We supply pool shops and installers, whose customers want a corded robot that scrubs and vacuums the floor, walls and waterline of a home pool.
The shops also do our guarantee repairs, so every hour at their bench is our cost.

1. Volume: 20,000 a year.
2. Cost: no more than 190 US dollars ex works, without supply unit and cable, for a shelf price near 800.
3. Size and mass: within 570 x 510 x 300 mm with the handle folded, and 12 kg without cable, so that one person can carry it and the set ships in one carton.
4. Power: our poolside supply unit gives 24 V DC and 200 W through our 18 m floating cable (0.31 ohm there and back). The 10 mm cable ends in a moulded M12 T-coded plug, 15 mm across. Its shoulder stands 50 mm off the panel, with a 12 mm boot behind it.
5. Cleaning: at least 11 m/min on the floor, climbing vertical tiles to the waterline. At least 18 m³/h of water with clean filters, holding back particles over 200 microns.
6. Dirt: room for at least 3 litres, emptied from above without tools. Dirt must not fall back into the pool when the robot stops.
7. Surroundings: IP68 at 2 m depth, chlorinated or salt water up to 35 °C, and summers in the sun.
8. Handling: full of water, it gets lifted by its handle, rested on the pool's edge or hauled in by its cable. Allow 250 N for each. It must drain by itself.
9. Repair: a shop changes the cable and worn running or scrubbing parts with a screwdriver, without opening sealed electrics.
10. Maker: a general appliance contractor with die casting, sheet metal, welding, machining, plastics, rubber, extrusion, finishing and electronics assembly, and the usual suppliers of motors, bearings and fasteners.

**Design reasoning**

**What the cable and the water allow**

1. The supply gives 200 / 24 = 8.3 A. I budget 5 A for the pump and 0.5 A for each of two drives. At 6 A the cable loses 6 x 0.31 = 1.9 V, so all speeds are worked out at 22 V. Two metres of water are 0.2 bar, and 250 N is a robot of some 25 kg with its water.

**Staying on a wall**

2. The pump stands upright in the middle and blows out through the crown, so that its jet presses the robot on to the surface. A filter basket stands on each side of it. One basket of double width would hold as much, but would push the pump 55 mm off centre, and the jet would tip the robot on a wall. With two, front and rear are also alike, so it shuttles without turning round, and one tool makes both lids or both baskets.

3. Everything but the motor box floods. At 20 m³/h through the 77 mm outlet the water leaves at 1.2 m/s, and its momentum gives 6.6 N. With the suction under the floor I estimate 8 N. Four foam blocks of 52 x 52 x 75 mm in the tub's corners displace 0.8 litres, or 8 N, and leave an estimated 4 N of weight in water. Without them, 12 N would hang on a jet of 8 N. Two floats in the handle hold the robot upright.

**Two motors for four rollers**

4. Each side has one brushed gear motor and a toothed track, which turns a front and a rear half roller. Running the sides apart steers it. Four motors without tracks would add two gear motors of 0.42 kg, two shafts and four seals. The cost aim rules that out, and brushless motors too.

5. Foam rings 104 mm across carry the robot and grip the tiles, between rubber brushes. The drive wheel has 15 teeth and the end wheels 20, so 51 rpm gives 51 x 15/20 x π x 0.104 = 12.5 m/min. I budget 1 N m a drive, which gives 1 x 20/15 / 0.052 = 26 N at the tiles on each side. The motor is rated at 3 N m, and its current limit stops it at about 3.4.

6. The drive wheel sits high, at the motor's height. Straight from the end wheels, the track would wrap only 30° of it, or little more than one tooth. Two guide rollers press the track down beside it and give 109°, or four teeth. Shoes in the side cover let the track lift 1 mm of its teeth's 3, so it can't jump there.

7. The 10 mm stainless axles are held in the side covers and, at the middle, in a fork on the tub. Without the fork, 250 N at the middle of the 408 mm span would bend an axle by 3.7 mm.

**Moving the water**

8. Large flow at low pressure suits an axial impeller, fixed directly on the motor's shaft. With a pitch of 38 mm at 2,800 rpm, an 82 mm impeller with a 14 mm hub would move 33 m³/h without slip, so 18 asks for 55% of that. It takes up to 0.3 N m, or 88 W, from a 125 W motor. A pump for each basket would double motor and seals. A grille with gaps under 7 mm covers the outlet.

9. Each basket holds about 1.75 litres below its cover, behind 180 micron mesh. A rubber flap over its inlet lifts with the flow and drops when the pump stops. The lid keeps the basket down against the suction.

**Keeping the motors dry**

10. All three motors and the board share one box. Potting would be cheaper to seal, but then one worn motor would cost the whole unit. The water presses the lid on to its gasket, which pads hold at 1.6 of its 2 mm. Each shaft leaves through two lip seals. The pump's seals sit in an aluminium carrier, which also takes the motor's heat to the water.

**Lifting and hauling**

11. The handle's 250 N go through two cheeks into the tub, 125 N each. A fork bears on the cable plug's shoulder and passes the cable's pull to two posts on the box, past the connector. Two umbrella valves in the tub's floor let the water out.

**Making it at 20,000 a year**

Moulds pay at this volume. They ask for 0.6° of draft, walls of mostly 2 to 3 mm and thinner ribs.

- ASA, for the sun: tub, side covers, dome, grille, cheeks, handle.
- PC: lids and their frames, which weld together. PP: bumper halves, basket covers, and baskets moulded on to their die-cut polyester mesh.
- PP-GF30, for stiffness: motor box and lid, output housings (bearing seat bored afterwards), impeller, cable clamp.
- Acetal, for sliding and springing: wheels, guide rollers, bushes, pivots, latches. ABS: roller hubs, duct.
- TPU: tracks, injected as endless loops.
- EPDM: brushes pressed on a mandrel between four segments; drain flaps pressed; the handle's pivot caps injected; gasket and inlet flaps die-cut.
- Foam rings and floats sawn. PVC pipe sawn and bored for the roller tubes.
- Stainless 316: axles cut and slotted; output shafts turned, ground and chromed; flap strips stamped. Motor plates are stamped from 304.
- Aluminium 6061: seal carrier, turned and anodised.
- Board: FR4, reflow soldered.

Bought: motors, 6801 bearings, lip seals, O-rings, M12 inlet, connectors, grommets, pins, desiccant and stainless screws.

Leads: three cores from the inlet to the board, two to the pump, and two plus an encoder ribbon to each drive. All plug into the board, with slack to work with the lid 70 mm away.

**Assembly and repair**

1. Build each drive: shaft with bearing on the gear motor, then the housing with its seals over both.
2. Fit inlet, pump and drives to the box, plug in the board, close and leak-test. Add impeller and duct.
3. Screw this unit into the tub; add floats and cheeks; plug in and clamp the cable.
4. Fit drive wheels and guide rollers, push the axles into their forks, stretch on the tracks, and screw on the side covers.
5. Add bumper, dome, grille, baskets, lids and handle.

For a new cable, handle, dome and clamp come off, with eight screws. The bumper stays on: its sides arch up by 18 mm, which leaves 16.6 mm above the side cover for the 15 mm plug. An arch of 14 mm would leave only 13, and cost four more screws. At 18 mm the bumper still clears the pivot bushes by 1 mm and the folded handle's arms by 2. The dome's screws lie under the lids, which open without tools. For a track or brush, a side cover comes off with four screws. The box stays shut.

**Check against the brief**

- Volume: the processes above suit it, but cycle times and cavities are still to be worked out, above all for 160,000 pressed brushes a year.
- Cost: not costed; the contractor's and suppliers' prices must be added up against the 190 dollars before release. Two brushed drives and shared tools for front and rear, left and right serve it.
- Size: met, 510 x 462 x 267 mm over the folded handle and pivot caps, of 570 x 510 x 300.
- Mass: met by estimate, 10.7 kg of 12.
- Power: met at work, with about 6 A, and 7.7 A of the 8.3 with both drives at their current limit of 1.36 A. The pump starts before the drives. A dragging impeller can draw 7 A, which would make 9.7, so the controller must then stop the drives.
- Speed: 12.5 m/min calculated at 1 N m; that load is to be tested.
- Climbing: to be tested. Clogged filters weaken the jet, and only the gears' drag holds a stopped robot. The jet only presses, so 4 N of weight need a friction of 4 / 8 = 0.5. The foam's grip on wet tiles must be measured, and the least flow worked out from it.
- Flow: to be tested; I expect about 20 m³/h. Some 400 mm² of joints round the suction chamber let water past the baskets.
- Filter: missed in part. The mesh holds back 180 microns, but two 3 mm air holes in each basket's grip and each lid, two of 4 mm in the dome, and the joints named above, let coarser dirt past it. The grips' holes must lead out through the lids, apart from the suction chamber, and stay open: what they draw in still meets the mesh, and they give the baskets air to drain. The other holes need rubber valves that the suction shuts, and the joints rubber strips. I still have to work out how the grips' air crosses a lid that swings open, and how light a valve must be to let the last air out. Whether air still leaves, and the baskets still drain, has to be tested.
- Dirt: met, 3.5 litres of the 3 asked, emptied from above. The flaps' closing is to be tested.
- IP68 at 2 m, 35 °C water, salt and years of sun: to be tested. I expect the pump motor's can at about 65 °C. Bumper and lids need UV-stabilised grades, and the tracks an ether-based TPU.
- 250 N on handle, roller and cable: to be tested on whole robots.
- Draining: to be tested.
- Repair: met with a screwdriver for cable, tracks, wheels, rollers and brushes. Missed for worn shaft seals, since changing them breaks the box's own seal. May the shops swap the sealed motor unit whole, and send the old one back for new seals?
- Weak spot: the track has neither cord nor tensioner. It relies on its own stretch, which will relax with age. Even new, it pulls 55 N, so its slack run goes loose at 2 x 55 = 110 N, or 2.7 N m at the drive wheel. It needs a cord and a tensioner, or a current limit set by its aged pull.

The filter's air outlets, valves and strips aren't yet in the model that follows. It can't be released without them, nor before you have answered on the seals.

design.py (build123d, millimetres) builds the pieces and their assembly, and ends with product, the parts list, where each made piece names the folder of its shop programs. Its other words: bodies: what moves as one, the first standing still; joins: how the copies of a body hold; joints: a tree, each at 0 in the pose drawn; stops: copies that meet at the end of a range; couples: gears, screws, belts and cables; rolls: how it runs on the floor; cables: drawn only; order: each copy with the way it comes from, and how far; show: about six seconds of the product at work; along: threaded on before the wire is fixed; limbs: a latch, tab or flap that bends as part of its piece; yearly: how many are made in a year; spec: the ratings, loads, sizes and flows of such a product; drives: what moves each axis. Part 1 of 3:

FILE: design.py
"""Corded robotic pool cleaner: two toothed tracks that turn four half rollers, an axial pump and two filter baskets."""

import math
from functools import cache

from build123d import *


# x runs along the rollers, the front is at -y. But for handle and cable, the robot looks the same from both ends.
WALL = 3  # tub, dome, bumper and motor box
THIN = 2.5  # covers, lids, handle and wheels
RIB = 1.6
ROOT, CORNER = 1, 1.5  # inside corners: at ribs and in small pieces, and between walls
GATE_SINK = 0.6  # the mark of a gate lies this far under a face that fits
DRAFT = 0.6
PILOT = {2.9: 2.3, 3.5: 2.8, 4.2: 3.3}  # cored holes for thread-forming screws
CLEAR = {2.9: 3.3, 3: 3.4, 3.5: 3.9, 4.2: 4.6, 5: 5.5}
BOSS = {2.9: 6.2, 3.5: 7.4, 4.2: 8.6}
WELL = {3.5: 8, 4.2: 9.4}  # room for a screw's head and its driver

# Rollers
ROLLER_Y, ROLLER_R = 191, 52
AXLE_D, AXLE_L, AXLE_SLOT, AXLE_FLAT = 10, 444, 3.5, 8.5  # the slot's width, and the thickness left under it
TUBE_D, TUBE_WALL, TUBE_SEAT_D, TUBE_SEAT_L = 75, 2.5, 70.5, 15.5  # PVC pipe, whose bore of 69 to 70.3 is opened up at each end
HUB_IN_X, HUB_OUT_X = 3, 185  # outer faces of a half roller's two hubs
HUB_SPIGOT, HUB_BOSS_H, HUB_PCD, HUB_PILOT = 17, 13, 40, 11
TUBE_L = HUB_OUT_X - HUB_IN_X - 2 * THIN
PEG_D, PEG_SLOT_W, PEG_TRAVEL, FLOOD_W, FLOOD_L = 4, 4.2, 0.8, 8, 12
HUB_GATE_R = 36.2  # a flat on the disc keeps the mark of the gate off the brush
BUSH_BORE, BUSH_D, BUSH_L, BUSH_FLANGE, BUSH_T = 10.3, 14, 8, 19, 1.5
KEY_W, KEY_H, KEY_L = 2, 1, 4  # the bush's lug
BRUSH_X, RING_X, EDGE_X, EDGE_END = 2.5, 95, 167, 179  # where brush, climbing ring and edge brush begin; the last ends 2 short of the fender
STRETCH, RING_STRETCH = 1.6, 3.6  # brushes and foam rings are this much smaller than the tube
BRUSH_BASE, FINS, FIN_T, FIN_WAVE = 3.2, 12, 2, 1.2
NUBS, NUB_L, NUB_H, NUB_SKEW = 4, 10, 8, 40
BRUSH_TURN = (19, 31, 30, 22)

# Tracks
TRACK_X, TRACK_W = 186.5, 23.5
BAND, TOOTH_H, TOOTH_ROOT, TOOTH_TIP = 3.5, 3, 5.4, 3.4
LUG_H, LUG_ROOT, LUG_TIP = 3, 9, 6
TRACK_TEETH, END_TEETH, DRIVE_TEETH = 98, 20, 15
GROOVE_H, GROOVE_TOP, GROOVE_FLOOR, GROOVE_R = 3.3, 6.8, 4.4, 0.8
TRACK_SHORT = 1.2  # a slack track lies this far inside each wheel, which makes it 1.2% shorter than its path
END_R, END_FLANGE_R, END_L = 31.5, 33.5, 28
END_BOSS_L = 17
DRIVE_Z, DRIVE_R, DRIVE_FLANGE_R, DRIVE_X, DRIVE_L, DRIVE_HUB_L = 112, 23.2, 27, 186, 27, 14
GUIDE_R, GUIDE_X, GUIDE_L = 16, 180.2, 31.8
GUIDE_Y, GUIDE_Z = 64, 101
POST_Y, POST_Z, POST_D, POST_END = 104, 44, 10, 214.5
GUSSET, GUSSET_L = 21, 28  # across and along the lower posts, which take the axles' knocks
POSTS = [(s * y, z) for y, z in ((GUIDE_Y, GUIDE_Z), (POST_Y, POST_Z)) for s in (-1, 1)]

# Side covers
COVER_X, COVER_IN, COVER_LIP_X, COVER_EDGE = 225, 181, 215, 5
COVER_END_Y, COVER_END_Z, COVER_END_R = 193, 55, 33
FENDER_Y, FENDER_Z, FENDER_CUT_Z = 208, 94, 88.5
HUMP_Z, HUMP_R, HUMP_BLEND = 148, 156, 25
COVER_RIB_H, END_FLOAT, SOCKET_LEAD = 6, 0.5, 1.5
SOCKET_X = HUB_OUT_X + END_BOSS_L + BUSH_T + END_FLOAT
SHOE_GAP, SHOE_T, SHOE_X, SHOE_FROM, SHOE_TO = 1, 2.2, 196, 26, 63  # over the track's lugs at the drive wheel

# Tub
FLOOR_Z, RIM_Z, TUB_X, TUB_CORNER = 14, 162, 180, 18
TUB_ROWS = [(130, FLOOR_Z), (134, 20), (135, 70), (149, 104), (150, 132), (164, 138), (165, RIM_Z)]  # half length, height
TUB_BENDS = [5, 8, -25, 25, -3, 3]  # outer radius at each row; a minus means hollow
SLOT_W = 29  # takes the output housing
INLET_Y, INLET_L, INLET_W, THROAT_Z = 100, 176, 23, 30
FEET = [(x, y) for x in (-120, 120) for y in (-22, 22)]  # the motor unit's pedestals
FOOT_Z, FOOT_D, FOOT_TRAVEL = 50, 24, 2  # the left pair locates the motor unit, and the right pair is slotted
DRAINS, DRAIN_D, DRAIN_STEM, DRAIN_HOLE, DRAIN_PCD, FLAP_T = [(147, -90), (-147, 90)], 48, 5, 11, 30, 1.5
RIM_BOSS_Y, BUMPER_SCREW_X, DOME_SCREW_X = 155, 50, 130
CHEEK_SCREW_Y, CHEEK_SCREW_Z, CHEEK_SEAT_X = 100, 152, 179.6
FORK_T, FORK_TOP, FORK_END, FORK_NOSE = 3.4, 90, 203, 32  # carries the middle of each axle, between the half rollers
TRIM_W, TRIM_L, TRIM_H, TRIM_X, TRIM_Y, TRIM_Z = 52, 52, 75, 150, 90, 68  # a trim float in each corner
TRIM_RIB_T, TRIM_RIB_RETURN, TRIM_RIB_TOP, TRIM_LEDGE = 3.2, 10, 105, 8  # two angled ribs hold it against the wall, and it stands on their ledges

# Bumper
BUMPER_X, BUMPER_Y, BUMPER_Z, BUMPER_R, BUMPER_CORNER, BUMPER_RISE = 207, 185, 165, 18, 30, 18  # the cable's plug passes under the rise, and the pivot bushes over it
WEB_Y = 142.3
BUMPER_SCREWS = [*((x, s * BUMPER_Y, BUMPER_Z) for x in (-160, 0, 160) for s in (-1, 1)), *((s * BUMPER_X, 0, BUMPER_Z + BUMPER_RISE) for s in (-1, 1))]
VENT_D, WEEP_D = 3, 4  # air leaves the hollow bumper and handle as the robot sinks, and water as it is lifted
BUMPER_VENTS, BUMPER_WEEPS = [(s * BUMPER_X, 12) for s in (-1, 1)], [(x, s * BUMPER_Y) for x in (-100, 100) for s in (-1, 1)]
BUMPER_JOINT = 4  # the halves' bosses meet this far under the seam

# Dome: a surface of revolution about a line along x
DOME_AXIS_Z, DOME_R, SKIRT_Y = 55, 212, 166.5
DOME_ARCS = [(8000, 0.94), (90, 30), (8, 57)]  # crown, shoulder and edge: radius, angle
ARCH_Z, ARCH_R = 231, 202
ARCH_Y = 138  # the arch ends behind the bumper, over the cheek's lip
BACKING_R, BACKING_T = 183, 2  # a rib behind each cheek holds it against the suction
OPENING_X, OPENING_Y0, OPENING_Y1 = 118.5, 67, 158
OUTLET_D, OUTLET_HOLE, LEDGE_Z, EAR_Y = 84, 77, 257, 33
GRILLE_H, GRILLE_RINGS, GRILLE_SPOKES = 5, (9, 17, 25, 32), 6
CROWN_VENTS, CROWN_VENT_D = [(-50, 0), (50, 0)], 4
SPIGOT_H, SPIGOT_GAP = 5, 0.3  # the outlet enters the duct
TAB_T = 3  # floor of the dome's screw wells

# Lids, in their own frame: the origin on the dome's axis, z through the lid's middle, y toward the hinge
LID_TILT, HINGE_ANGLE, HINGE_R = 34, 17.5, 215.3
HINGE_Y, HINGE_Z = HINGE_R * math.sin(math.radians(HINGE_ANGLE)), HINGE_R * math.cos(math.radians(HINGE_ANGLE))
LID_X, LID_FRONT, LID_REAR, LID_H, LID_OPEN = 123, -67, 62.5, 6.5, 192.7
LID_SHIFT = (-5.6, -1.5)  # the lid's face is the dome's, grown and moved so far, so that it sinks toward the hinge
KNUCKLE_D, KNUCKLE_L, LUG_X, LUG_W, PIN_D, PIN_L = 7, 11, 123.4, 4.2, 3, 12
FRAME_X, FRAME_IN, FRAME_FRONT, FRAME_BAR, FRAME_REAR = 137, 121, -62, -42, 28
FRAME_PEGS = [(x, -47) for x in (-90, -40, 40, 90)]
LATCH_W, LATCH_T, CATCH_Y, BARB, LATCH_PUSH = 38, 1.7, -55, 1.5, 7
LATCH_WINDOW, LATCH_PAD, LATCH_GAP = (-58.3, -46.3), (-58, -50), 0.25
LATCH_SHELF_Y, LATCH_SHELF_T = -44.7, 1.5  # shuts the window behind the pad
LID_VENTS = [(-9, 55), (9, 55)]  # the air under a lid leaves at its top
LIFT_TAB_W, LIFT_TAB_L = 14, 4
LATCH_BEND, LATCH_BEND_R = (-47, 187), 5.6
LATCH_SEAT_Z, LATCH_FOOT, LATCH_SCREWS = 204.8, 1.8, [(-10, -33), (10, -33)]

# Cheeks and handle
CHEEK_X, CHEEK_R, CHEEK_Y, CHEEK_Z, TONGUE_W = 173.2, 190, 142, 143, 44
CHEEK_LIP, CHEEK_LIP_GAP = 3, 0.05
PANEL_Y, PANEL_Z, PANEL_H = 46, 214, 16
CABLE_D, CABLE_Z, GROMMET_HOLE, GROMMET_PANEL = 10, 155.5, 16, 1.5
PIVOT_Z, JOURNAL_D, COLLAR_D, COLLAR_X, COLLAR_L, CAP_D, CAP_END = 218, 20, 32, 196, 8, 23, 231
NOTCH_W, NOTCH_L, NOTCH_DEPTH = 5, 4, 3  # in the collar
PIVOT_PEGS, PIVOT_PEG_D, PIVOT_PEG_H = [(-6.5, 0), (6.5, 0)], 2.5, 1.6  # keep the bush from turning its screw loose
HANDLE_TILT, HANDLE_SWING = 2.5, 180.5
ARM_X, ARM_FLARE, ARM_T, ARM_IN, HUB_X, HUB_D, HUB_END = 193, 8, 3.4, 181.5, 181, 28, 195.5
HANDLE_REAR, FLOAT_Y, GRIP_Y, FLOAT_X, GRIP_X, SHELL_Y = 266, 220, 234, 88, 50, 35
HANDLE_BASE, GRIP_TOP, SHELL_EDGE, ARM_DROP = -17, 24, 5, 4
SHELL_REBATE = 0.5
ARM_TOP = [(0, 11), (125, 16), (205, 49), (HANDLE_REAR + 20, 49)]  # the shell's top: length, height
PAD_D, PAD_H, PAD_X, PAD_Z = 28, 1.2, 105, 16  # a round pad on the inner face of each float
ARM_END, ARM_WINDOW = 256, [(104, -7), (249, -11), (249, 27), (190, 16), (108, 5)]
HANDLE_SCREWS = [(s * x, y, z) for x, y, z in ((195, 135, 3), (208, 236, 32), (28, 250, 8)) for s in (-1, 1)]
HANDLE_VENTS, HANDLE_WEEPS = [(-105, 256), (105, 256)], [(s * x, y) for x, y in ((188, 45), (50, 250)) for s in (-1, 1)]
REST_X, REST_Y, REST_Z = 205, 166, -27.6  # the feet that the handle lies on
FLOAT_L, FLOAT_W, FLOAT_H, FLOAT_AT = 96, 40.6, 52, 144

# Motor unit
BOX_X, BOX_Y, BOX_Z, BOX_TOP, BOX_CORNER, STEP_X, STEP_Z = 157.6, 46, 68, 178, 10, 90, 144
SEAT_X, SEAT_W = 158, 66
FLANGE_X, FLANGE_Y, BOX_BOSS_H = 169.5, 57.5, 12
BOX_SCREWS = [*((x, s * 52.5) for x in (-145, -87, -29, 29, 87, 145) for s in (-1, 1)), (-164, 0), (164, 0)]
GASKET_T, GASKET_W, GASKET_GAP = 2, 4, 1.6
BOX_LID_Z = BOX_Z - GASKET_GAP - WALL
BOARD_X, BOARD_Z, BOARD_L, BOARD_W, BOARD_T = -97, 73, 104, 72, 1.6
BOARD_HOLES = [(x, y) for x in (-47, 47) for y in (-31, 31)]
POWER_PITCH, SIGNAL_PITCH = 3.96, 2.5  # JST VH and XH
SUPPLY_AT, PUMP_AT, DRIVES_AT = (-28, 28), (28, 28), [(-22, -30), (22, -30)]  # middles of the board's sockets
DESICCANT, DESICCANT_X = (60, 45, 10), 90
CABLE_PLUG_D, CABLE_PLUG_END, BOOT_D, BOOT_END = 15, 50, 12, 92
INLET_HOLE, CLAMP_Y, CLAMP_W, CLAMP_LEG, CLAMP_BITE, CLAMP_GUSSET = 16.2, 13.5, 11.6, 4, 0.1, 10
CLAMP_X = CLAMP_BITE - STEP_X - CABLE_PLUG_END - CLAMP_W / 2
CLAMP_Z, GROMMET_Z = (CABLE_Z + (x - STEP_X) * math.tan(math.radians(DRAFT)) for x in (-CLAMP_X, CHEEK_X))  # the plug stands square to the drafted wall
HOUSING_W, HOUSING_T, HOUSING_L, NOSE_D = 62, 4, 40, 28
HOUSING_SCREWS, HOUSING_BOSS_H = [(a, b) for a in (-25, 25) for b in (-25, 25)], 9
PLATE_W, PLATE_R, PLATE_T = 40, 8, 1.9
ORING_D, ORING_CORD, ORING_GROOVE = 52, 2, (2.7, 1.5)
BEARING_D, BEARING_OD, BEARING_W, BEARING_AT, BEARING_ROOM = 12, 21, 5, 18, 0.5  # 6801
BEARING_SEAT, BEARING_BORE = 12.008, 21.01  # k5 and H7
SEAL_OD, SEAL_W, SEAL_AT, SEAL_LAND = 22, 7, 25.5, 11.96  # DIN 3760 12 x 22 x 7, two in a row; the land is h11, so that the bearing passes over it
SHAFT_AT, SHAFT_L, SHAFT_HUB_D, SHAFT_HUB_L, SHOULDER_D = 3.5, 51.2, 18, 10.5, 14
D_BORE, D_FLAT, D_BORE_L, D_PILOT, D_RELIEF, D_RELIEF_W = 8.03, 7.03, 12, 5.9, 8.4, 4  # takes the gear motor's D shaft
SHAFT_END_D, SHAFT_FLATS, SEAL_LEAD, SET_SCREW_AT, END_THREAD_L, END_HOLE_L, CHAMFER = 10.5, 7.5, 2, 5.5, 11, 14, 0.5
FLATS_AT = DRIVE_X + DRIVE_L - DRIVE_HUB_L - SEAT_X - SHAFT_AT
GEAR_D, GEAR_L, GEAR_CAN, GEAR_ENCODER, GEAR_PILOT, GEAR_PCD, GEAR_TAP = 36, 39.5, 57, 14, 22, 28, 7
GEAR_SHAFT, GEAR_FLAT, GEAR_FLAT_L, GEAR_SHAFT_L = 8, 7, 15, 20
D_BORE_AT = GEAR_SHAFT_L - GEAR_FLAT_L - SHAFT_AT
PUMP_D, PUMP_L, PUMP_FLANGE, PUMP_FLANGE_T, PUMP_PILOT, PUMP_CAP = 68, 97, 76, 10, 22, 7
PUMP_SCREWS = [(a, b) for a in (-31, 31) for b in (-31, 31)]
PUMP_SHAFT, PUMP_TIP, PUMP_FLAT, PUMP_SEAL_OD, PUMP_SEAL_AT = 8, 6, 5, 19, 4  # DIN 3760 8 x 19 x 7, two in a row
CARRIER_BORE, CARRIER_D, CARRIER_T, CARRIER_NECK, CARRIER_H, CARRIER_RING_AT = 55, 54.5, 8, 25, 19, 4.5
CARRIER_HOLE, CARRIER_PILOT, CARRIER_RECESS, CARRIER_LIP, SEAL_MOUTH = 10, 22.08, 2.3, 2, 0.3
IMPELLER_Z, IMPELLER_D, IMPELLER_HUB, IMPELLER_H, IMPELLER_FIT = 204, 82, 14, 20, 8
BLADES, BLADE_ANGLE, BLADE_PITCH, BLADE_ROOT, BLADE_TIP = 3, 90, 38, 4, 2
BLADE_EDGE, BLADE_SECTIONS = 0.8, 7  # the land at a blade's leading and trailing edge, and the sections it is lofted through
DUCT_Z, DUCT_TOP, DUCT_D, DUCT_TOP_D, BELL_R, DUCT_SCREW_X, DUCT_TRAVEL = 200, 253.7, 86, 83, 4, 58, 1.2

# Baskets
BASKET_L, BASKET_W, BASKET_H, BASKET_WALL, BASKET_CORNER, BASKET_DRAFT = 215, 54.5, 173, 2, 8, 0.7
BASKET_FLANGE_Z, BASKET_FLANGE = 163, 2.2
WINDOW_L, WINDOW_Z0, WINDOW_Z1, WINDOW_COLUMNS, WINDOW_ROWS, WINDOW_BAR = 190, 20, 155, 5, 3, 4
MESH_T, MESH_LAP = 0.3, 4
CHIMNEY_H, MOUTH_L, MOUTH_Y = 29, 168, (-7, 12)
FLAP_L, FLAP_W, STRIP_W, STRIP_T, FLAP_SCREWS = 176, 33, 9, 1.21, [(x, -11.5) for x in (-70, 0, 70)]
FLAP_CORNER, STRIP_L, STRIP_CORNER = 4, 152, 2
HOOK_W, HOOK_BARB, GRIP_L, GRIP_W, GRIP_H = 26, 0.8, 190, 20, 48.5
GRIP_VENTS = [(-85, 0), (85, 0)]

UP = (Align.CENTER, Align.CENTER, Align.MIN)
FLIP = Rot(180, 0, 0)
# A side frame has its x along the robot's length, its y up and its z outward.
RIGHT = Plane.YZ.location
LEFT = Rot(0, 0, 180) * RIGHT
SIDES = (LEFT, RIGHT)
ENDS = (Rot(0, 0, 0), Rot(0, 0, 180))
DOME_AXIS = Pos(0, 0, DOME_AXIS_Z)
LID_FRAMES = [end * DOME_AXIS * Rot(LID_TILT, 0, 0) for end in ENDS]
HANDLE_FRAME = Pos(0, 0, PIVOT_Z) * Rot(-HANDLE_TILT, 0, 0)


def tan(degrees):
    return math.tan(math.radians(degrees))


def post(d, z0, z1, draft=DRAFT):
    """A round post or core pin, d across at z0 and narrowing toward z1."""
    plane = Plane((0, 0, z0), x_dir=(1, 0, 0), z_dir=(0, 0, z1 - z0))
    if not draft:
        return Solid.make_cylinder(d / 2, abs(z1 - z0), plane)
    return Solid.make_cone(d / 2, d / 2 - abs(z1 - z0) * tan(draft), abs(z1 - z0), plane)


def slot(d, travel, z0, z1, draft=DRAFT):
    """A post or core pin that is drawn out along x by travel."""
    if not travel:
        return post(d, z0, z1, draft)
    with BuildPart() as body:
        with BuildSketch(Plane((0, 0, z0), x_dir=(1, 0, 0), z_dir=(0, 0, z1 - z0))):
            SlotCenterToCenter(travel, d)
        extrude(amount=abs(z1 - z0), taper=draft)
    return body.part


def block(length, width, corner, z0, z1, draft=DRAFT):
    """A rounded block of that size at z0, narrowing toward z1."""
    with BuildPart() as body:
        with BuildSketch(Plane((0, 0, z0), x_dir=(1, 0, 0), z_dir=(0, 0, z1 - z0))):
            RectangleRounded(length, width, corner)
        extrude(amount=abs(z1 - z0), taper=draft)
    return body.part


def rib(a, b, z0, z1, t=RIB):
    """A drafted rib from point a to point b, t thick at its root z0."""
    length, lean = math.dist(a, b), abs(z1 - z0) * tan(DRAFT)
    with BuildPart() as body:
        for z, less in ((z0, 0), (z1, 2 * lean)):
            with BuildSketch(Plane(((a[0] + b[0]) / 2, (a[1] + b[1]) / 2, z), x_dir=(b[0] - a[0], b[1] - a[1], 0), z_dir=(0, 0, 1))):
                Rectangle(length - less, t - less)
        loft(ruled=True)
    return body.part


def turned(*points):
    """An outline of (radius, z), revolved about z; a third number rounds that corner."""
    with BuildPart() as body:
        with BuildSketch(Plane.XZ):
            add(outline([p[:2] for p in points], [p[2] if p[2:] else 0 for p in points]))
        revolve(axis=Axis.Z)
    return body.part


def outline(points, radii=None):
    """A polygon whose corners are rounded, each by its own radius."""
    with BuildSketch() as sketch:
        with BuildLine():
            Polyline(*points, close=True)
        make_face()
        for point, radius in zip(points, radii or ()):
            if radius:
                fillet(sketch.vertices().sort_by_distance((*point, 0))[0], radius)
    face = sketch.face()
    return face if face.normal_at().Z > 0 else -face


def inset_line(points, inset):
    """The inner corners of a polyline, each moved so that its two sides lie inset further to the left."""
    points = [Vector(p) for p in points]
    normals = [Vector(a.Y - b.Y, b.X - a.X).normalized() for a, b in zip(points, points[1:])]
    return [p + (m + n) * (inset / (1 + m.dot(n))) for p, m, n in zip(points[1:], normals, normals[1:])]


def polar(radius, angle):
    return radius * math.cos(math.radians(angle)), radius * math.sin(math.radians(angle))


# ---------------------------------------------------------------- tub


def tub_half_width(z):
    return TUB_X - (RIM_Z - z) * tan(DRAFT)


@cache
def tub_body(inset, rounded=True):
    """The tub's outside, or the room that lies inset inside it and runs out past the rim."""
    rows = inset_line([(0, FLOOR_Z), *TUB_ROWS, (TUB_ROWS[-1][0], RIM_Z + 2)], inset)
    if inset:
        rows[-1] += (rows[-1] - rows[-2]).normalized()
    with BuildPart() as body:
        for row in rows:
            with BuildSketch(Plane.XY.offset(row.Y)):
                RectangleRounded(2 * (tub_half_width(row.Y) - inset), 2 * row.X, TUB_CORNER - inset)
        loft(ruled=True)
        for row, bend in zip(rows, TUB_BENDS if rounded else ()):
            fillet([e for e in body.edges() if all(abs(v.Z - row.Y) < 0.001 for v in e.vertices())], max(abs(bend - inset), ROOT))
    return body.part


def pedestal(inset):
    with BuildPart() as body:
        add(post(FOOT_D - 2 * inset, FLOOR_Z + (-1 if inset else 1), FOOT_Z - inset, 5))
        if inset:
            fillet(body.edges().sort_by(Axis.Z)[-1], ROOT)
    return body.part


def throat(inset):
    """The inlet's upstand, which the basket's chimney sits over."""
    return block(INLET_L + 2 * (THIN - inset), INLET_W + 2 * (THIN - inset), 7 - inset, FLOOR_Z + (-1 if inset else 1), THROAT_Z + bool(inset))


def tub_side_holes():
    """What is cut through a side wall, in the side frame: the slot for the output housing, and two screw holes."""
    with BuildPart() as holes:
        with BuildSketch(Plane.XY.offset(TUB_X - 2 * WALL)):
            add(outline([(0, DRIVE_Z), (SLOT_W / 2, DRIVE_Z), (SLOT_W / 2 + 1, RIM_Z + 1), (-SLOT_W / 2 - 1, RIM_Z + 1), (-SLOT_W / 2, DRIVE_Z)]))
            with Locations((0, DRIVE_Z)):
                Circle(SLOT_W / 2)
            with Locations((-CHEEK_SCREW_Y, CHEEK_SCREW_Z), (CHEEK_SCREW_Y, CHEEK_SCREW_Z)):
                Circle(CLEAR[4.2] / 2)
        extrude(amount=3 * WALL)
    return holes.part


def axle_fork():
    """A plate on the tub's end, with a notch that takes the slot in the axle's middle."""
    root, low = TUB_ROWS[0][0], TUB_ROWS[1][1]
    r, flat = AXLE_D / 2 + 0.05, AXLE_FLAT - AXLE_D / 2 + 0.05
    reach = FORK_END - ROLLER_Y
    with BuildPart() as fork:
        with BuildSketch(Plane.YZ):
            add(outline([(root, low), (FORK_END, ROLLER_R - FORK_NOSE / 2), (FORK_END, ROLLER_R + FORK_NOSE / 2), (TUB_ROWS[3][0], FORK_TOP), (root, FORK_TOP + 1)], (0, 6, 6)))
            with BuildSketch(mode=Mode.PRIVATE) as notch:
                Circle(r)
                split(bisect_by=Plane((0, flat, 0), z_dir=(0, -1, 0)))
                add(outline([(0, -r), (reach - 2, -r - 0.1), (reach, -r - 1), (reach, flat + 1), (reach - 2, flat + 0.1), (0, flat)]))
            with Locations((ROLLER_Y, ROLLER_R)):
                add(notch.sketch, mode=Mode.SUBTRACT)
        extrude(amount=FORK_T, both=True)
        add(Rot(-90, 0, 0) * rib((0, 0), (0, -2 * FORK_TOP), root, FORK_END + 1, FORK_T), mode=Mode.INTERSECT)  # it thins toward its nose
        add(tub_body(WALL / 2, rounded=False), mode=Mode.SUBTRACT)
    return fork.part


def trim_ribs():
    """A trim float's pocket on the right wall, about y = 0. Its ribs run in fillets into a backing that lies inside floor and wall."""
    half = TRIM_RIB_T / 2
    off = half - (TRIM_Z - FLOOR_Z - 1) * tan(DRAFT)  # half a rib, at the float's foot
    x, y = TRIM_X - TRIM_W / 2 - off, TRIM_L / 2 + off
    foot, floor, top = Plane.XY.offset(FLOOR_Z + 1), FLOOR_Z + WALL - 0.03, TRIM_RIB_TOP + WALL
    wall = [(tub_half_width(z) - WALL + 0.03, z) for z in (floor, top)]
    with BuildPart() as ribs:
        with BuildSketch(foot):
            add(outline([(x + half, y - half), (TUB_X, y - half), (TUB_X, y + half), (x - half, y + half), (x - half, y - TRIM_RIB_RETURN), (x + half, y - TRIM_RIB_RETURN)], (CORNER,)))
        extrude(amount=TRIM_RIB_TOP - foot.origin.Z, taper=DRAFT)
        with BuildSketch(foot), Locations((TRIM_X, y - TRIM_LEDGE / 2)):
            Rectangle(TRIM_RIB_T, TRIM_LEDGE)
        extrude(amount=TRIM_Z - foot.origin.Z, taper=DRAFT)
        fillet(ribs.edges(Select.NEW).sort_by(SortBy.LENGTH)[-2:], CORNER)
        with BuildSketch(Plane.XZ):
            add(outline([(x - 2 * WALL, floor), *wall, (TUB_X + 1, top), (TUB_X + 1, FLOOR_Z), (x - 2 * WALL, FLOOR_Z)], (0, TUB_BENDS[0] - WALL)))
        extrude(amount=-y - 2 * WALL)
        fillet(ribs.edges(Select.NEW), ROOT)
        mirror(about=Plane.XZ)
    return ribs.part


@cache
def make_tub():
    rim_bosses = [(a * x, b * RIM_BOSS_Y) for x in (BUMPER_SCREW_X, DOME_SCREW_X) for a in (-1, 1) for b in (-1, 1)]
    with BuildPart() as gusset:
        for out, across, t in ((-1, GUSSET, 1.9), (GUSSET_L, POST_D - 0.5, 1.3)):
            with BuildSketch(Plane.XY.offset(tub_half_width(POST_Z) + out)):
                Rectangle(across, t)
        loft()
    with BuildPart() as side:
        with Locations((-POST_Y, POST_Z), (POST_Y, POST_Z)), PolarLocations(0, 2, angular_range=180):
            add(gusset.part)
        for y, z in POSTS:
            with Locations((y, z)):
                add(post(POST_D, POST_END, tub_half_width(z) - 1, -DRAFT))
                add(post(PILOT[4.2] + 0.1, POST_END, tub_half_width(z) + 1, 0.5), mode=Mode.SUBTRACT)
    with BuildPart() as ledge:
        with Locations(*rim_bosses):
            add(post(BOSS[4.2] - 0.4, RIM_Z, TUB_ROWS[4][1], -DRAFT))
        for x, y in rim_bosses:
            add(rib((x, y), (x, math.copysign(TUB_ROWS[-1][0], y)), TUB_ROWS[4][1], RIM_Z - 2, 2))
        with Locations(*ENDS):  # a rib behind each fork
            add(rib((0, TUB_ROWS[2][0] - 2), (0, TUB_ROWS[-1][0]), TUB_ROWS[2][1], TUB_ROWS[4][1], 2.6))
        with Locations(*(end * Pos(0, s * TRIM_Y) for end in ENDS for s in (-1, 1))):
            add(trim_ribs())
        add(tub_body(WALL / 2, rounded=False), mode=Mode.INTERSECT)
    with BuildPart() as tub:
        add(tub_body(0))
        add(tub_body(WALL), mode=Mode.SUBTRACT)
        add([end * axle_fork() for end in ENDS])
        fillet(tub.edges(Select.NEW), ROOT)
        add([*(Pos(x, y) * pedestal(0) for x, y in FEET), *(Pos(0, y) * throat(0) for y in (-INLET_Y, INLET_Y))])
        fillet(tub.edges(Select.NEW), CORNER)
        add(ledge.part)
        with Locations(*rim_bosses):
            add(post(PILOT[4.2], RIM_Z, TUB_ROWS[5][1], 0.5), mode=Mode.SUBTRACT)
        with Locations(*FEET):
            add(pedestal(WALL), mode=Mode.SUBTRACT)
        for d, z in ((BOSS[4.2] + 0.5, FOOT_Z - 0.8), (CLEAR[4.2], FLOOR_Z)):
            add([Pos(x, y) * slot(d, FOOT_TRAVEL * (x > 0), FOOT_Z, z, 0) for x, y in FEET], mode=Mode.SUBTRACT)
        with Locations((0, -INLET_Y), (0, INLET_Y)):
            add(throat(THIN), mode=Mode.SUBTRACT)
        with BuildSketch(Plane.XY.offset(FLOOR_Z)):
            with Locations(*DRAINS):
                Circle(DRAIN_STEM / 2)
                with PolarLocations(DRAIN_PCD / 2, 6):
                    Circle(DRAIN_HOLE / 2)
        extrude(amount=WALL, mode=Mode.SUBTRACT)
        with Locations(*SIDES):
            add(side.part)
            add(tub_side_holes(), mode=Mode.SUBTRACT)
        with Locations(*(s * Pos(y, CHEEK_SCREW_Z) for s in SIDES for y in (-CHEEK_SCREW_Y, CHEEK_SCREW_Y))):
            add(post(WELL[4.2], CHEEK_SEAT_X, TUB_X + 1, 0), mode=Mode.SUBTRACT)
    return tub.part


def make_drain_flap():
    """An umbrella valve under the floor: the pump sucks it shut, and it sags open when the robot is lifted."""
    r = DRAIN_STEM / 2
    with BuildPart() as flap:
        add(turned((0, -FLAP_T), (DRAIN_D / 2 - 3, -FLAP_T), (DRAIN_D / 2, -1), (DRAIN_D / 2, 0), (r, 0), (r, WALL), (r + 0.6, WALL), (r + 0.6, WALL + 0.6), (r - 1, WALL + 4), (r - 1.2, WALL + 10), (0, WALL + 10)))
    return flap.part


# ---------------------------------------------------------------- side covers


@cache
def cover_body(inset):
    """The side cover as a solid, in the side frame, or the room inset inside it."""
    with BuildSketch() as face:
        with Locations((0, HUMP_Z - HUMP_R)):
            Circle(HUMP_R)
        split(bisect_by=Plane((0, COVER_END_Z, 0), z_dir=(0, 1, 0)))
        with Locations((0, (COVER_END_Z + FENDER_Z) / 2)):
            RectangleRounded(2 * FENDER_Y, FENDER_Z - COVER_END_Z, 7)
        with Locations((0, COVER_END_Z)):
            SlotCenterToCenter(2 * COVER_END_Y, 2 * COVER_END_R)
        fillet([v for v in face.vertices() if abs(v.Y - FENDER_Z) < 0.01 and abs(v.X) < HUMP_R], HUMP_BLEND)
        fillet([v for v in face.vertices() if abs(abs(v.X) - FENDER_Y) < 0.01 and v.Y < FENDER_Z - 8], 2)
    with BuildPart() as body:
        with BuildSketch(Plane.XY.offset(COVER_IN - bool(inset))):
            add(face.sketch)
            offset(amount=0.8 - inset)
        extrude(amount=COVER_X - inset - COVER_IN + bool(inset), taper=1)
        fillet(body.faces().sort_by(Axis.Z)[-1].edges(), COVER_EDGE - inset)
    return body.part


def cover_relief():
    """Below the fenders only a short lip is left, so that the track shows."""
    with BuildPart() as relief:
        with BuildSketch(Plane.YZ):
            add(outline([(0, COVER_IN - 5), (FENDER_CUT_Z + 1, COVER_IN - 5), (FENDER_CUT_Z - 1, COVER_LIP_X), (0, COVER_LIP_X)]))
        extrude(amount=COVER_X + 60, both=True)
    return relief.part


def track_shoes():
    """Two curved walls over the drive wheel, webbed to the hump: the track can lift 1 of its teeth's 3, and so can't jump."""
    r = DRIVE_R + BAND + LUG_H + SHOE_GAP + SHOE_T / 2
    root = COVER_X - THIN + 0.5
    with BuildLine() as middle:
        CenterArc((0, DRIVE_Z), r, SHOE_FROM, SHOE_TO - SHOE_FROM)
    with BuildPart() as shoes:
        with BuildSketch(Plane.XY.offset(root)):
            SlotArc(middle.edge(), SHOE_T)
        extrude(amount=SHOE_X - root, taper=DRAFT)
        with Locations((0, DRIVE_Z)):
            add(rib(polar(r, (SHOE_FROM + SHOE_TO) / 2), polar(2 * r, (SHOE_FROM + SHOE_TO) / 2), root, SHOE_X + 1))
        fillet(shoes.edges(Select.NEW).sort_by(SortBy.LENGTH)[-2:], ROOT)
        add(cover_body(THIN / 2), mode=Mode.INTERSECT)
        mirror(about=Plane.YZ)
    return shoes.part


@cache
def make_side_cover():
    inner = COVER_X - THIN
    sockets = [(-ROLLER_Y, ROLLER_R), (ROLLER_Y, ROLLER_R)]
    with BuildPart() as cover:
        add(cover_body(0))
        add(cover_body(THIN), mode=Mode.SUBTRACT)
        add(cover_relief(), mode=Mode.SUBTRACT)
        add([Pos(at) * post(POST_D + 4.4, inner + 0.5, POST_END - 2) for at in POSTS])
        fillet(cover.edges(Select.NEW), ROOT)
        add([*(Pos(at) * post(AXLE_D + 2 * THIN, inner + 0.5, SOCKET_X) for at in sockets), *track_shoes().solids()])
        fillet(cover.edges(Select.NEW), ROOT / 2)  # a larger root would sink in the face
        for s in (-1, 1):  # ribs carry the axle sockets to the screws
            ring = [(s * ROLLER_Y, ROLLER_R), (s * POST_Y, POST_Z), (s * GUIDE_Y, GUIDE_Z)]
            for a, b in zip(ring, ring[1:] + ring[:1]):
                add(rib(a, b, inner + 0.5, inner - COVER_RIB_H))
        add(rib((-POST_Y, POST_Z), (POST_Y, POST_Z), inner + 0.5, inner - COVER_RIB_H))
        with Locations(*sockets):
            add(post(AXLE_D + 0.04, inner, SOCKET_X, -0.5), mode=Mode.SUBTRACT)
            add(post(AXLE_D + 2 * SOCKET_LEAD, SOCKET_X, SOCKET_X + 2 * SOCKET_LEAD, 30), mode=Mode.SUBTRACT)  # draws the axle out against the track's pull
        with Locations(*POSTS):
            add(post(POST_D + 0.5, POST_END - 2, POST_END, 4), mode=Mode.SUBTRACT)
            add(post(WELL[4.2], COVER_X, POST_END + THIN, 1), mode=Mode.SUBTRACT)
            add(post(CLEAR[4.2], COVER_X, POST_END - 1, 0), mode=Mode.SUBTRACT)
    return cover.part


# ---------------------------------------------------------------- tracks and wheels

# The middle of the band runs anticlockwise over these circles, in the side frame; a minus means that it bends backward.
TRACK_CIRCLES = [
    (Vector(ROLLER_Y, ROLLER_R), END_R + BAND / 2),
    (Vector(GUIDE_Y, GUIDE_Z), -(GUIDE_R + LUG_H + BAND / 2)),
    (Vector(0, DRIVE_Z), DRIVE_R + BAND / 2),
    (Vector(-GUIDE_Y, GUIDE_Z), -(GUIDE_R + LUG_H + BAND / 2)),
    (Vector(-ROLLER_Y, ROLLER_R), END_R + BAND / 2),
]


def track_line(out=0):
    """Arcs and straights, in turn, of the line that lies that far outside the middle of the slack band."""
    circles = [(centre, r - math.copysign(TRACK_SHORT, r)) for centre, r in TRACK_CIRCLES]
    pairs = list(zip(circles, circles[1:] + circles[:1]))
    normals = [math.degrees(math.atan2((b - a).Y, (b - a).X) - math.acos((r - s) / (b - a).length)) for (a, r), (b, s) in pairs]
    edges = []
    for k, ((a, r), (b, s)) in enumerate(pairs):
        wrap = (normals[k] - normals[k - 1]) % 360 - 360 * (r < 0)
        arc = [a + Vector(polar(r + out, normals[k - 1] + f * wrap)) for f in (0, 0.5, 1)]
        edges += [Edge.make_three_point_arc(*arc), Edge.make_line(arc[-1], b + Vector(polar(s + out, normals[k])))]
    return edges


@cache
def track_teeth():
    """Each tooth's place on the middle line: the number of its edge, its point and the direction of travel."""
    edges = track_line()
    pitch, teeth = sum(e.length for e in edges) / TRACK_TEETH, []
    for n in range(TRACK_TEETH):
        run, k = n * pitch, 0
        while run > edges[k].length:
            run, k = run - edges[k].length, k + 1
        teeth.append((k, edges[k] @ (run / edges[k].length), edges[k] % (run / edges[k].length)))
    return teeth


def mesh_angle(circle):
    """The angle at which a wheel's first groove takes a tooth of the track."""
    on_wheel = [point for k, point, _ in track_teeth() if k == 2 * circle]
    way = on_wheel[len(on_wheel) // 2] - TRACK_CIRCLES[circle][0]
    return math.degrees(math.atan2(way.Y, way.X))


@cache
def make_track():
    """Polyurethane of 95 Shore A, drawn slack: stretched on, it pulls 55 N and has the wheels' pitch."""
    places = [Pos(point) * Rot(0, 0, math.degrees(math.atan2(way.Y, way.X))) for _, point, way in track_teeth()]
    tooth = outline([(-TOOTH_ROOT / 2 - 0.5, 0), (TOOTH_ROOT / 2 + 0.5, 0), (TOOTH_TIP / 2, BAND / 2 + TOOTH_H), (-TOOTH_TIP / 2, BAND / 2 + TOOTH_H)])
    lug = outline([(-LUG_ROOT / 2 - 0.5, 0), (LUG_ROOT / 2 + 0.5, 0), (LUG_TIP / 2, -BAND / 2 - LUG_H), (-LUG_TIP / 2, -BAND / 2 - LUG_H)])
    with BuildPart() as track:
        with BuildSketch():
            add(Face(Wire(track_line(BAND / 2))))
            add(Face(Wire(track_line(-BAND / 2))), mode=Mode.SUBTRACT)
            with Locations(*places):
                add(tooth)
            with Locations(*places[::2]):
                add(lug)
        extrude(amount=TRACK_W)
    return track.part


def toothed(radius, teeth, length):
    """A toothed rim that has its full size at z = length and its draft toward z = 0."""
    with BuildPart() as rim:
        for z, less in ((0, length * tan(DRAFT)), (length, 0)):
            r, top, floor = radius - less, GROOVE_TOP / 2 + less, GROOVE_FLOOR / 2 + less
            groove = outline([(r + 1, -top - 0.5), (r + 1, top + 0.5), (r - GROOVE_H, floor), (r - GROOVE_H, -floor)], (0, 0, GROOVE_R, GROOVE_R))
            with BuildSketch(Plane.XY.offset(z)):
                Circle(r)
                with PolarLocations(0, teeth):
                    add(groove, mode=Mode.SUBTRACT)
        loft(ruled=True)
    return rim.part


def bush_seat(z0, z1):
    """The bore for a bush, entered at z0, with a lead-in and a keyway for its lug."""
    way = math.copysign(1, z1 - z0)
    with BuildPart() as seat:
        add(post(BUSH_D, z0, z1))
        add(post(BUSH_D + 1, z0, z0 + 0.5 * way, 45))
        with Locations((BUSH_D / 2, 0, z0 + way * (KEY_L + 0.5) / 2)):
            Box(2 * KEY_H + 0.4, KEY_W + 0.2, KEY_L + 0.5)
    return seat.part


@cache
def make_end_wheel():
    teeth, inside = END_L - THIN, END_R - GROOVE_H - 1.7
    with BuildPart() as wheel:
        add(toothed(END_R, END_TEETH, teeth))
        add(turned((0, teeth), (END_FLANGE_R, teeth), (END_FLANGE_R, END_L - 1), (END_FLANGE_R - 1, END_L), (0, END_L)))
        add(turned((0, END_L), (inside, END_L), (inside - teeth * tan(DRAFT), THIN, ROOT), (0, THIN)), mode=Mode.SUBTRACT)
        add(post(BUSH_FLANGE + 0.5, THIN, END_BOSS_L))
        for angle in (60, 180, 300):
            add(rib((0, 0), polar(inside + 0.5, angle), THIN, END_BOSS_L - 1, 1.8))
        add(post(BUSH_D - 0.15, 0, -3, 1))  # pilot and pegs enter the hub
        with PolarLocations(HUB_PCD / 2, 3, 60):
            add(post(PEG_D, 0, -THIN, 1))
        add(bush_seat(END_BOSS_L, END_BOSS_L - BUSH_L - 0.5), mode=Mode.SUBTRACT)
        add(post(BUSH_D - 0.3, END_BOSS_L, THIN, 1.5), mode=Mode.SUBTRACT)
        add(post(HUB_PILOT + 0.6, THIN, -3, 2), mode=Mode.SUBTRACT)
        with PolarLocations(HUB_PCD / 2, 3):
            add(post(CLEAR[3.5], 0, THIN, 0), mode=Mode.SUBTRACT)
    return wheel.part


@cache
def make_drive_wheel():
    teeth, inside, hub = DRIVE_L - THIN, DRIVE_R - GROOVE_H - 1.7, DRIVE_L - DRIVE_HUB_L
    play = 0.06 + DRIVE_HUB_L * tan(0.5)
    with BuildPart() as bore:
        with BuildSketch(Plane.XY.offset(hub)):
            Circle(SHAFT_END_D / 2 + play)
            Rectangle(SHAFT_FLATS + 2 * play, 2 * SHAFT_END_D, mode=Mode.INTERSECT)
        extrude(amount=DRIVE_HUB_L, taper=0.5)
        with BuildSketch(Plane.XY.offset(hub)):  # lead-in
            Circle(SHAFT_END_D / 2 + 0.5)
            Rectangle(SHAFT_FLATS + 0.8, 2 * SHAFT_END_D, mode=Mode.INTERSECT)
        extrude(amount=1, taper=30)
    with BuildPart() as wheel:
        add(toothed(DRIVE_R, DRIVE_TEETH, teeth))
        add(turned((0, teeth), (DRIVE_FLANGE_R, teeth), (DRIVE_FLANGE_R, DRIVE_L - 1), (DRIVE_FLANGE_R - 1, DRIVE_L), (0, DRIVE_L)))
        fillet([e for e in wheel.edges().filter_by_position(Axis.Z, teeth - 0.1, teeth + 0.1) if e.length < DRIVE_R], ROOT / 2)
        add(turned((0, 0), (inside, 0), (inside - teeth * tan(DRAFT), teeth, ROOT), (0, teeth)), mode=Mode.SUBTRACT)
        add(post(SHAFT_END_D + 5, teeth + 1, hub))
        fillet(wheel.edges(Select.NEW), ROOT)
        for k in range(5):
            add(rib(polar(SHAFT_END_D / 2, 72 * k), polar(inside + 0.5, 72 * k), teeth, hub + 1, 1.8))
        add(bore.part, mode=Mode.SUBTRACT)
    return wheel.part


def make_guide_roller():
    """Runs on a post of the tub and presses the track down beside the drive wheel."""
    start, middle = TRACK_X - GUIDE_X - 1, TRACK_X - GUIDE_X + TRACK_W / 2
    bore, lean = POST_D / 2 + 0.15 + (POST_END - GUIDE_X) * tan(DRAFT), 14 * tan(DRAFT)
    hub, rim, a, b = bore + 2.2, GUIDE_R - 2.4, middle - 1.2, middle + 1.2
    with BuildPart() as roller:
        add(turned((bore + 0.4, 0), (hub - lean, 0), (hub + 0.1, a, ROOT), (rim - lean, a, ROOT), (rim, start), (GUIDE_R - lean, start), (GUIDE_R, middle), (GUIDE_R - lean, GUIDE_L), (rim, GUIDE_L), (rim - lean, b, ROOT), (hub, b, ROOT), (hub - lean, GUIDE_L), (bore - GUIDE_L * tan(DRAFT), GUIDE_L), (bore, 0.4)))
    return roller.part


# ---------------------------------------------------------------- rollers


def make_axle():
    """The slot in its middle sits in the tub's fork, which keeps it from turning and shifting."""
    with BuildPart() as axle:
        Cylinder(AXLE_D / 2, AXLE_L)
        chamfer(axle.edges().filter_by(GeomType.CIRCLE), CHAMFER)
        with Locations((AXLE_D - AXLE_FLAT - AXLE_D / 2, 0)):
            Box(AXLE_D, AXLE_D, AXLE_SLOT, align=(Align.MAX, Align.CENTER, Align.CENTER), mode=Mode.SUBTRACT)
    return axle.part


def make_roller_tube():
    with BuildPart() as tube:
        with BuildSketch():
            Circle(TUBE_D / 2)
            Circle(TUBE_D / 2 - TUBE_WALL, mode=Mode.SUBTRACT)
        extrude(amount=TUBE_L)
        for end, inward in ((0, 1), (TUBE_L, -1)):
            add(post(TUBE_SEAT_D, end, end + inward * TUBE_SEAT_L, 0), mode=Mode.SUBTRACT)
            add(post(TUBE_SEAT_D + 2 * CHAMFER, end, end + inward, 45), mode=Mode.SUBTRACT)
    return tube.part


@cache
def make_roller_hub():
    """Cemented into each end of a tube, which floods through six slots that reach its bore. The outer one's disc is the track's inner flange."""
    r = TUBE_SEAT_D / 2 - 0.05
    with BuildPart() as hub:
        add(turned((0, 0), (TUBE_D / 2, 0), (TUBE_D / 2, THIN), (r, THIN), (r - 0.14, HUB_SPIGOT - 1), (r - 0.8, HUB_SPIGOT), (r - 2.2, HUB_SPIGOT), (r - 2.4, THIN, ROOT), (0, THIN)))
        add(post(BUSH_FLANGE + 0.5, THIN, HUB_BOSS_H))
        for angle in (0, 120, 240):
            add(rib((0, 0), polar(r - 1.5, angle), THIN, HUB_BOSS_H - 3))
        with PolarLocations(HUB_PCD / 2, 3):
            add(post(BOSS[3.5], THIN, HUB_BOSS_H))
            add(post(PILOT[3.5], 0, HUB_BOSS_H), mode=Mode.SUBTRACT)
        add(Rot(0, 0, 180) * bush_seat(0, BUSH_L + 0.5), mode=Mode.SUBTRACT)
        add(post(BUSH_D - 0.3, 0, HUB_BOSS_H, 2), mode=Mode.SUBTRACT)
        with PolarLocations(HUB_PCD / 2, 3, 60):  # the end wheel's pilot centres it, and its pegs drive in radial slots
            add(slot(PEG_SLOT_W, PEG_TRAVEL, 0, THIN, 0), mode=Mode.SUBTRACT)
        split(bisect_by=Plane.YZ.offset(HUB_GATE_R), keep=Keep.BOTTOM)
        with PolarLocations(r + 0.4 - FLOOD_L / 2, 6, 30):
            add(block(FLOOD_L, FLOOD_W, 0.6, HUB_SPIGOT, 0), mode=Mode.SUBTRACT)
    return hub.part


def make_bush():
    """Water lubricates it."""
    r, outer = BUSH_BORE / 2, BUSH_D / 2 + 0.03
    with BuildPart() as bush:
        add(turned((r + 0.5, -BUSH_T), (BUSH_FLANGE / 2, -BUSH_T), (BUSH_FLANGE / 2, 0), (outer, 0), (outer - (BUSH_L - 0.8) * tan(DRAFT), BUSH_L - 0.8), (outer - 0.6, BUSH_L), (r + 0.3, BUSH_L), (r, BUSH_L - 0.3), (r, 0.5 - BUSH_T)))
        with Locations((BUSH_D / 2, 0, 0)):
            Box(2 * KEY_H, KEY_W, KEY_L, align=UP)
    return bush.part


def fin_band(radius, left, right):
    """What lies between two lines beside a fin's wavy middle, square to the fin at that radius. There is one wave to each nub."""
    half = (RING_X - BRUSH_X) / NUBS / 2
    with BuildSketch(Plane.YZ.offset(radius)) as band:
        with BuildLine():
            for y in (left, right):
                for k in range(-1, 2 * NUBS + 1):
                    ThreePointArc((y, k * half), (y + FIN_WAVE * (-1) ** k, (k + 0.5) * half), (y, (k + 1) * half))
            for k in (-1, 2 * NUBS + 1):
                Line((left, k * half), (right, k * half))
        make_face()
    return band.sketch.face()


def finned_sleeve(length, nubs):
    """A soft sleeve with wavy fins along it, and a row of slanted nubs between each two."""
    bore = (TUBE_D - STRETCH) / 2
    base = bore + BRUSH_BASE
    with BuildPart() as fin:
        loft([fin_band(r, -t / 2, t / 2) for r, t in ((base - 1, FIN_T + 0.6), (ROLLER_R - 0.05, FIN_T - 0.6))], ruled=True)
        Box(3 * ROLLER_R, ROLLER_R, length, align=UP, mode=Mode.INTERSECT)
    with BuildPart() as sleeve:
        with BuildSketch():
            Circle(base)
            Circle(bore, mode=Mode.SUBTRACT)
        extrude(amount=length)
        with PolarLocations(0, FINS, 180 / FINS):
            add(fin.part)
        if nubs:
            rows = [Rot(0, 0, k * 360 / FINS) * Pos(base - 1, 0, (n + 0.5) * length / nubs) * Rot(0, 90, 0) * Rot(0, 0, NUB_SKEW) for k in range(FINS) for n in range(nubs)]
            with Locations(*rows):
                Box(NUB_L, FIN_T, NUB_H + 1, align=UP)
    return sleeve.part


@cache
def make_brush():
    return finned_sleeve(RING_X - BRUSH_X, NUBS)


def make_edge_brush():
    return finned_sleeve(EDGE_END - EDGE_X, 1)


def make_climbing_ring():
    """Open-cell foam that grips tiles; the robot runs on four of these."""
    with BuildPart() as ring:
        with BuildSketch():
            Circle(ROLLER_R)
            Circle((TUBE_D - RING_STRETCH) / 2, mode=Mode.SUBTRACT)
        extrude(amount=EDGE_X - RING_X)
    return ring.part


# ---------------------------------------------------------------- bumper


def bumper_arch():
    """The middle line of a side, as points (y, z) and the radius of its three arcs."""
    run = BUMPER_Y - BUMPER_CORNER
    radius = (run**2 + BUMPER_RISE**2) / (4 * BUMPER_RISE)
    return [(-run, BUMPER_Z), (-run / 2, BUMPER_Z + BUMPER_RISE / 2), (run / 2, BUMPER_Z + BUMPER_RISE / 2), (run, BUMPER_Z)], radius


@cache
def bumper_loop(radius):
    """A round bar of that radius along the bumper's middle line."""
    (a, b, c, d), bend = bumper_arch()
    with BuildLine() as half:
        corner = BUMPER_X - BUMPER_CORNER
        Line((-corner, -BUMPER_Y, BUMPER_Z), (corner, -BUMPER_Y, BUMPER_Z))
        TangentArc((corner, -BUMPER_Y, BUMPER_Z), (BUMPER_X, *a), tangent=(1, 0, 0))
        rise = TangentArc((BUMPER_X, *a), (BUMPER_X, *b), tangent=(0, 1, 0))
        crown = TangentArc((BUMPER_X, *b), (BUMPER_X, *c), tangent=rise % 1)
        TangentArc((BUMPER_X, *c), (BUMPER_X, *d), tangent=crown % 1)
        TangentArc((BUMPER_X, *d), (corner, BUMPER_Y, BUMPER_Z), tangent=(0, 1, 0))
    with BuildPart() as bar:
        for edge in [end * e for end in ENDS for e in half.edges()]:
            across = (edge % 0).cross(Vector(0, 0, 1))
            with BuildSketch(Plane(edge @ 0, x_dir=across.cross(edge % 0), z_dir=edge % 0)):
                Circle(radius)
            sweep(path=edge)
    return bar.part


def under_seam(lift=0):
    """All that lies below the seam between the bumper's halves."""
    (a, b, c, d), bend = bumper_arch()
    far = BUMPER_Y + 100
    with BuildPart() as below:
        with BuildSketch(Plane.YZ.shift_origin((0, 0, lift))):
            with BuildLine():
                rise = TangentArc(a, b, tangent=(1, 0))
                crown = TangentArc(b, c, tangent=rise % 1)
                TangentArc(c, d, tangent=crown % 1)
                Polyline(d, (far, BUMPER_Z), (far, 0), (-far, 0), (-far, BUMPER_Z), a)
            make_face()
        extrude(amount=BUMPER_X + 100, both=True)
    return below.part

@cache
def make_bumper_top():
    with BuildPart() as bosses:
        with Locations(*BUMPER_SCREWS):
            add(post(BOSS[3.5], -BUMPER_JOINT, BUMPER_R - WALL / 2, -DRAFT))
            add(post(PILOT[3.5], -BUMPER_JOINT, BUMPER_R - WALL - 1), mode=Mode.SUBTRACT)
    with BuildPart() as top:
        add(bumper_loop(BUMPER_R))
        add(bumper_loop(BUMPER_R - WALL), mode=Mode.SUBTRACT)
        add(under_seam(), mode=Mode.SUBTRACT)
        add(bosses.part)
        with Locations(*BUMPER_VENTS):
            add(post(VENT_D, BUMPER_Z, BUMPER_Z + BUMPER_RISE + BUMPER_R + 1, 0), mode=Mode.SUBTRACT)
    return top.part


@cache
def make_bumper_base():
    """The lower half, with a web at each end that lies on the tub's rim."""
    with BuildPart() as webs:
        with BuildSketch(Plane.XY.offset(RIM_Z)):
            RectangleRounded(2 * BUMPER_X, 2 * BUMPER_Y, BUMPER_CORNER)
            Rectangle(3 * BUMPER_X, 2 * WEB_Y, mode=Mode.SUBTRACT)
            with Locations(*[(a * x, b * RIM_BOSS_Y) for x in (BUMPER_SCREW_X, DOME_SCREW_X) for a in (-1, 1) for b in (-1, 1)]):
                Circle(CLEAR[4.2] / 2, mode=Mode.SUBTRACT)
        extrude(amount=BUMPER_Z - RIM_Z)
        add(bumper_loop(BUMPER_R - WALL / 2), mode=Mode.SUBTRACT)
    with BuildPart() as base:
        add(bumper_loop(BUMPER_R))
        add(bumper_loop(BUMPER_R - WALL), mode=Mode.SUBTRACT)
        add(under_seam(), mode=Mode.INTERSECT)
        add(webs.part)
        with Locations(*BUMPER_SCREWS):
            add(post(WELL[3.5] + 4.6, WALL / 2 + 1.2 - BUMPER_R, 1.5 - BUMPER_JOINT))
            add(post(BOSS[3.5] + 0.6, 1.5 - BUMPER_JOINT, -BUMPER_JOINT, 8), mode=Mode.SUBTRACT)
            add(post(WELL[3.5], -BUMPER_R - 1, -BUMPER_JOINT - THIN), mode=Mode.SUBTRACT)
            add(post(CLEAR[3.5], -BUMPER_R, 0, 0), mode=Mode.SUBTRACT)
        with Locations(*BUMPER_WEEPS):
            add(post(WEEP_D, BUMPER_Z, BUMPER_Z - BUMPER_R - 1, 0), mode=Mode.SUBTRACT)
    return base.part


# ---------------------------------------------------------------- dome


@cache
def dome_round(out):
    """What lies inside the dome's surface grown by out, about an axis through the origin."""
    with BuildPart() as body:
        with BuildSketch(Plane.XZ):
            with BuildLine():
                radius, angle = DOME_ARCS[0]
                x, drop = (radius + out) * math.sin(math.radians(angle)), (radius + out) * (1 - math.cos(math.radians(angle)))
                edge = ThreePointArc((-x, drop - DOME_R - out), (0, -DOME_R - out), (x, drop - DOME_R - out))
                side = []
                for radius, angle in DOME_ARCS[1:]:
                    side.append(edge := JernArc(edge @ 1, edge % 1, radius + out, angle))
                foot = edge @ 1 - (edge % 1) * ((edge @ 1).Y / (edge % 1).Y)
                side.append(Line(edge @ 1, foot))
                mirror(side, about=Plane.YZ)
                Line(foot, (-foot.X, 0))
            make_face()
        revolve(axis=Axis.X)
    return body.part


@cache
def dome_body(inset):
    with BuildPart() as body:
        add(DOME_AXIS * dome_round(-inset))
        add(block(3 * TUB_X, 2 * (SKIRT_Y - inset), 5, BUMPER_Z - bool(inset), 300, 1), mode=Mode.INTERSECT)
    return body.part


def dome_arches():
    with BuildPart() as arches:
        with BuildSketch(Plane.YZ.offset(CHEEK_X + WALL + 0.2)):
            with Locations((0, ARCH_Z - ARCH_R)):
                Circle(ARCH_R)
            add(outline([(-ARCH_Y - 2, RIM_Z - 20), (ARCH_Y + 2, RIM_Z - 20), (ARCH_Y - 4, ARCH_Z + 1), (4 - ARCH_Y, ARCH_Z + 1)]), mode=Mode.INTERSECT)
        extrude(amount=40)
        mirror(about=Plane.YZ)
    return arches.part


def dome_openings():
    """The two basket openings, each with a notch whose edge the latch catches under."""
    with BuildPart() as openings:
        with Locations((0, -(OPENING_Y0 + OPENING_Y1) / 2), (0, (OPENING_Y0 + OPENING_Y1) / 2)):
            add(block(2 * OPENING_X + 2, OPENING_Y1 - OPENING_Y0 + 2, 7, 280, 180))
        with Locations(*(f * Pos(0, CATCH_Y + 5, 198) for f in LID_FRAMES)):
            Box(LATCH_W + 4, 10, 16, align=UP)
    return openings.part


def hinge_holes():
    """For the lids' pins, from the right side."""
    with BuildPart() as holes:
        with Locations(*(DOME_AXIS * Rot(s * LID_TILT, 0, 0) * Pos(0, s * HINGE_Y, HINGE_Z) * Rot(0, 90, 0) for s in (-1, 1))):
            add(post(PIN_D - 0.08, LUG_X - 1, 2 * TUB_X, 0))
    return holes.part


DOME_SCREWS = [(a * DOME_SCREW_X, b * RIM_BOSS_Y) for a in (-1, 1) for b in (-1, 1)]


def dome_well(inset):
    return post(WELL[4.2] + 2 * (2.2 - inset) - 0.6, BUMPER_Z + TAB_T * inset / 2.2, 215, -DRAFT)


def outlet_well(inset):
    return post(OUTLET_D + 2 * (THIN - inset), LEDGE_Z - THIN + inset, 275, -1)
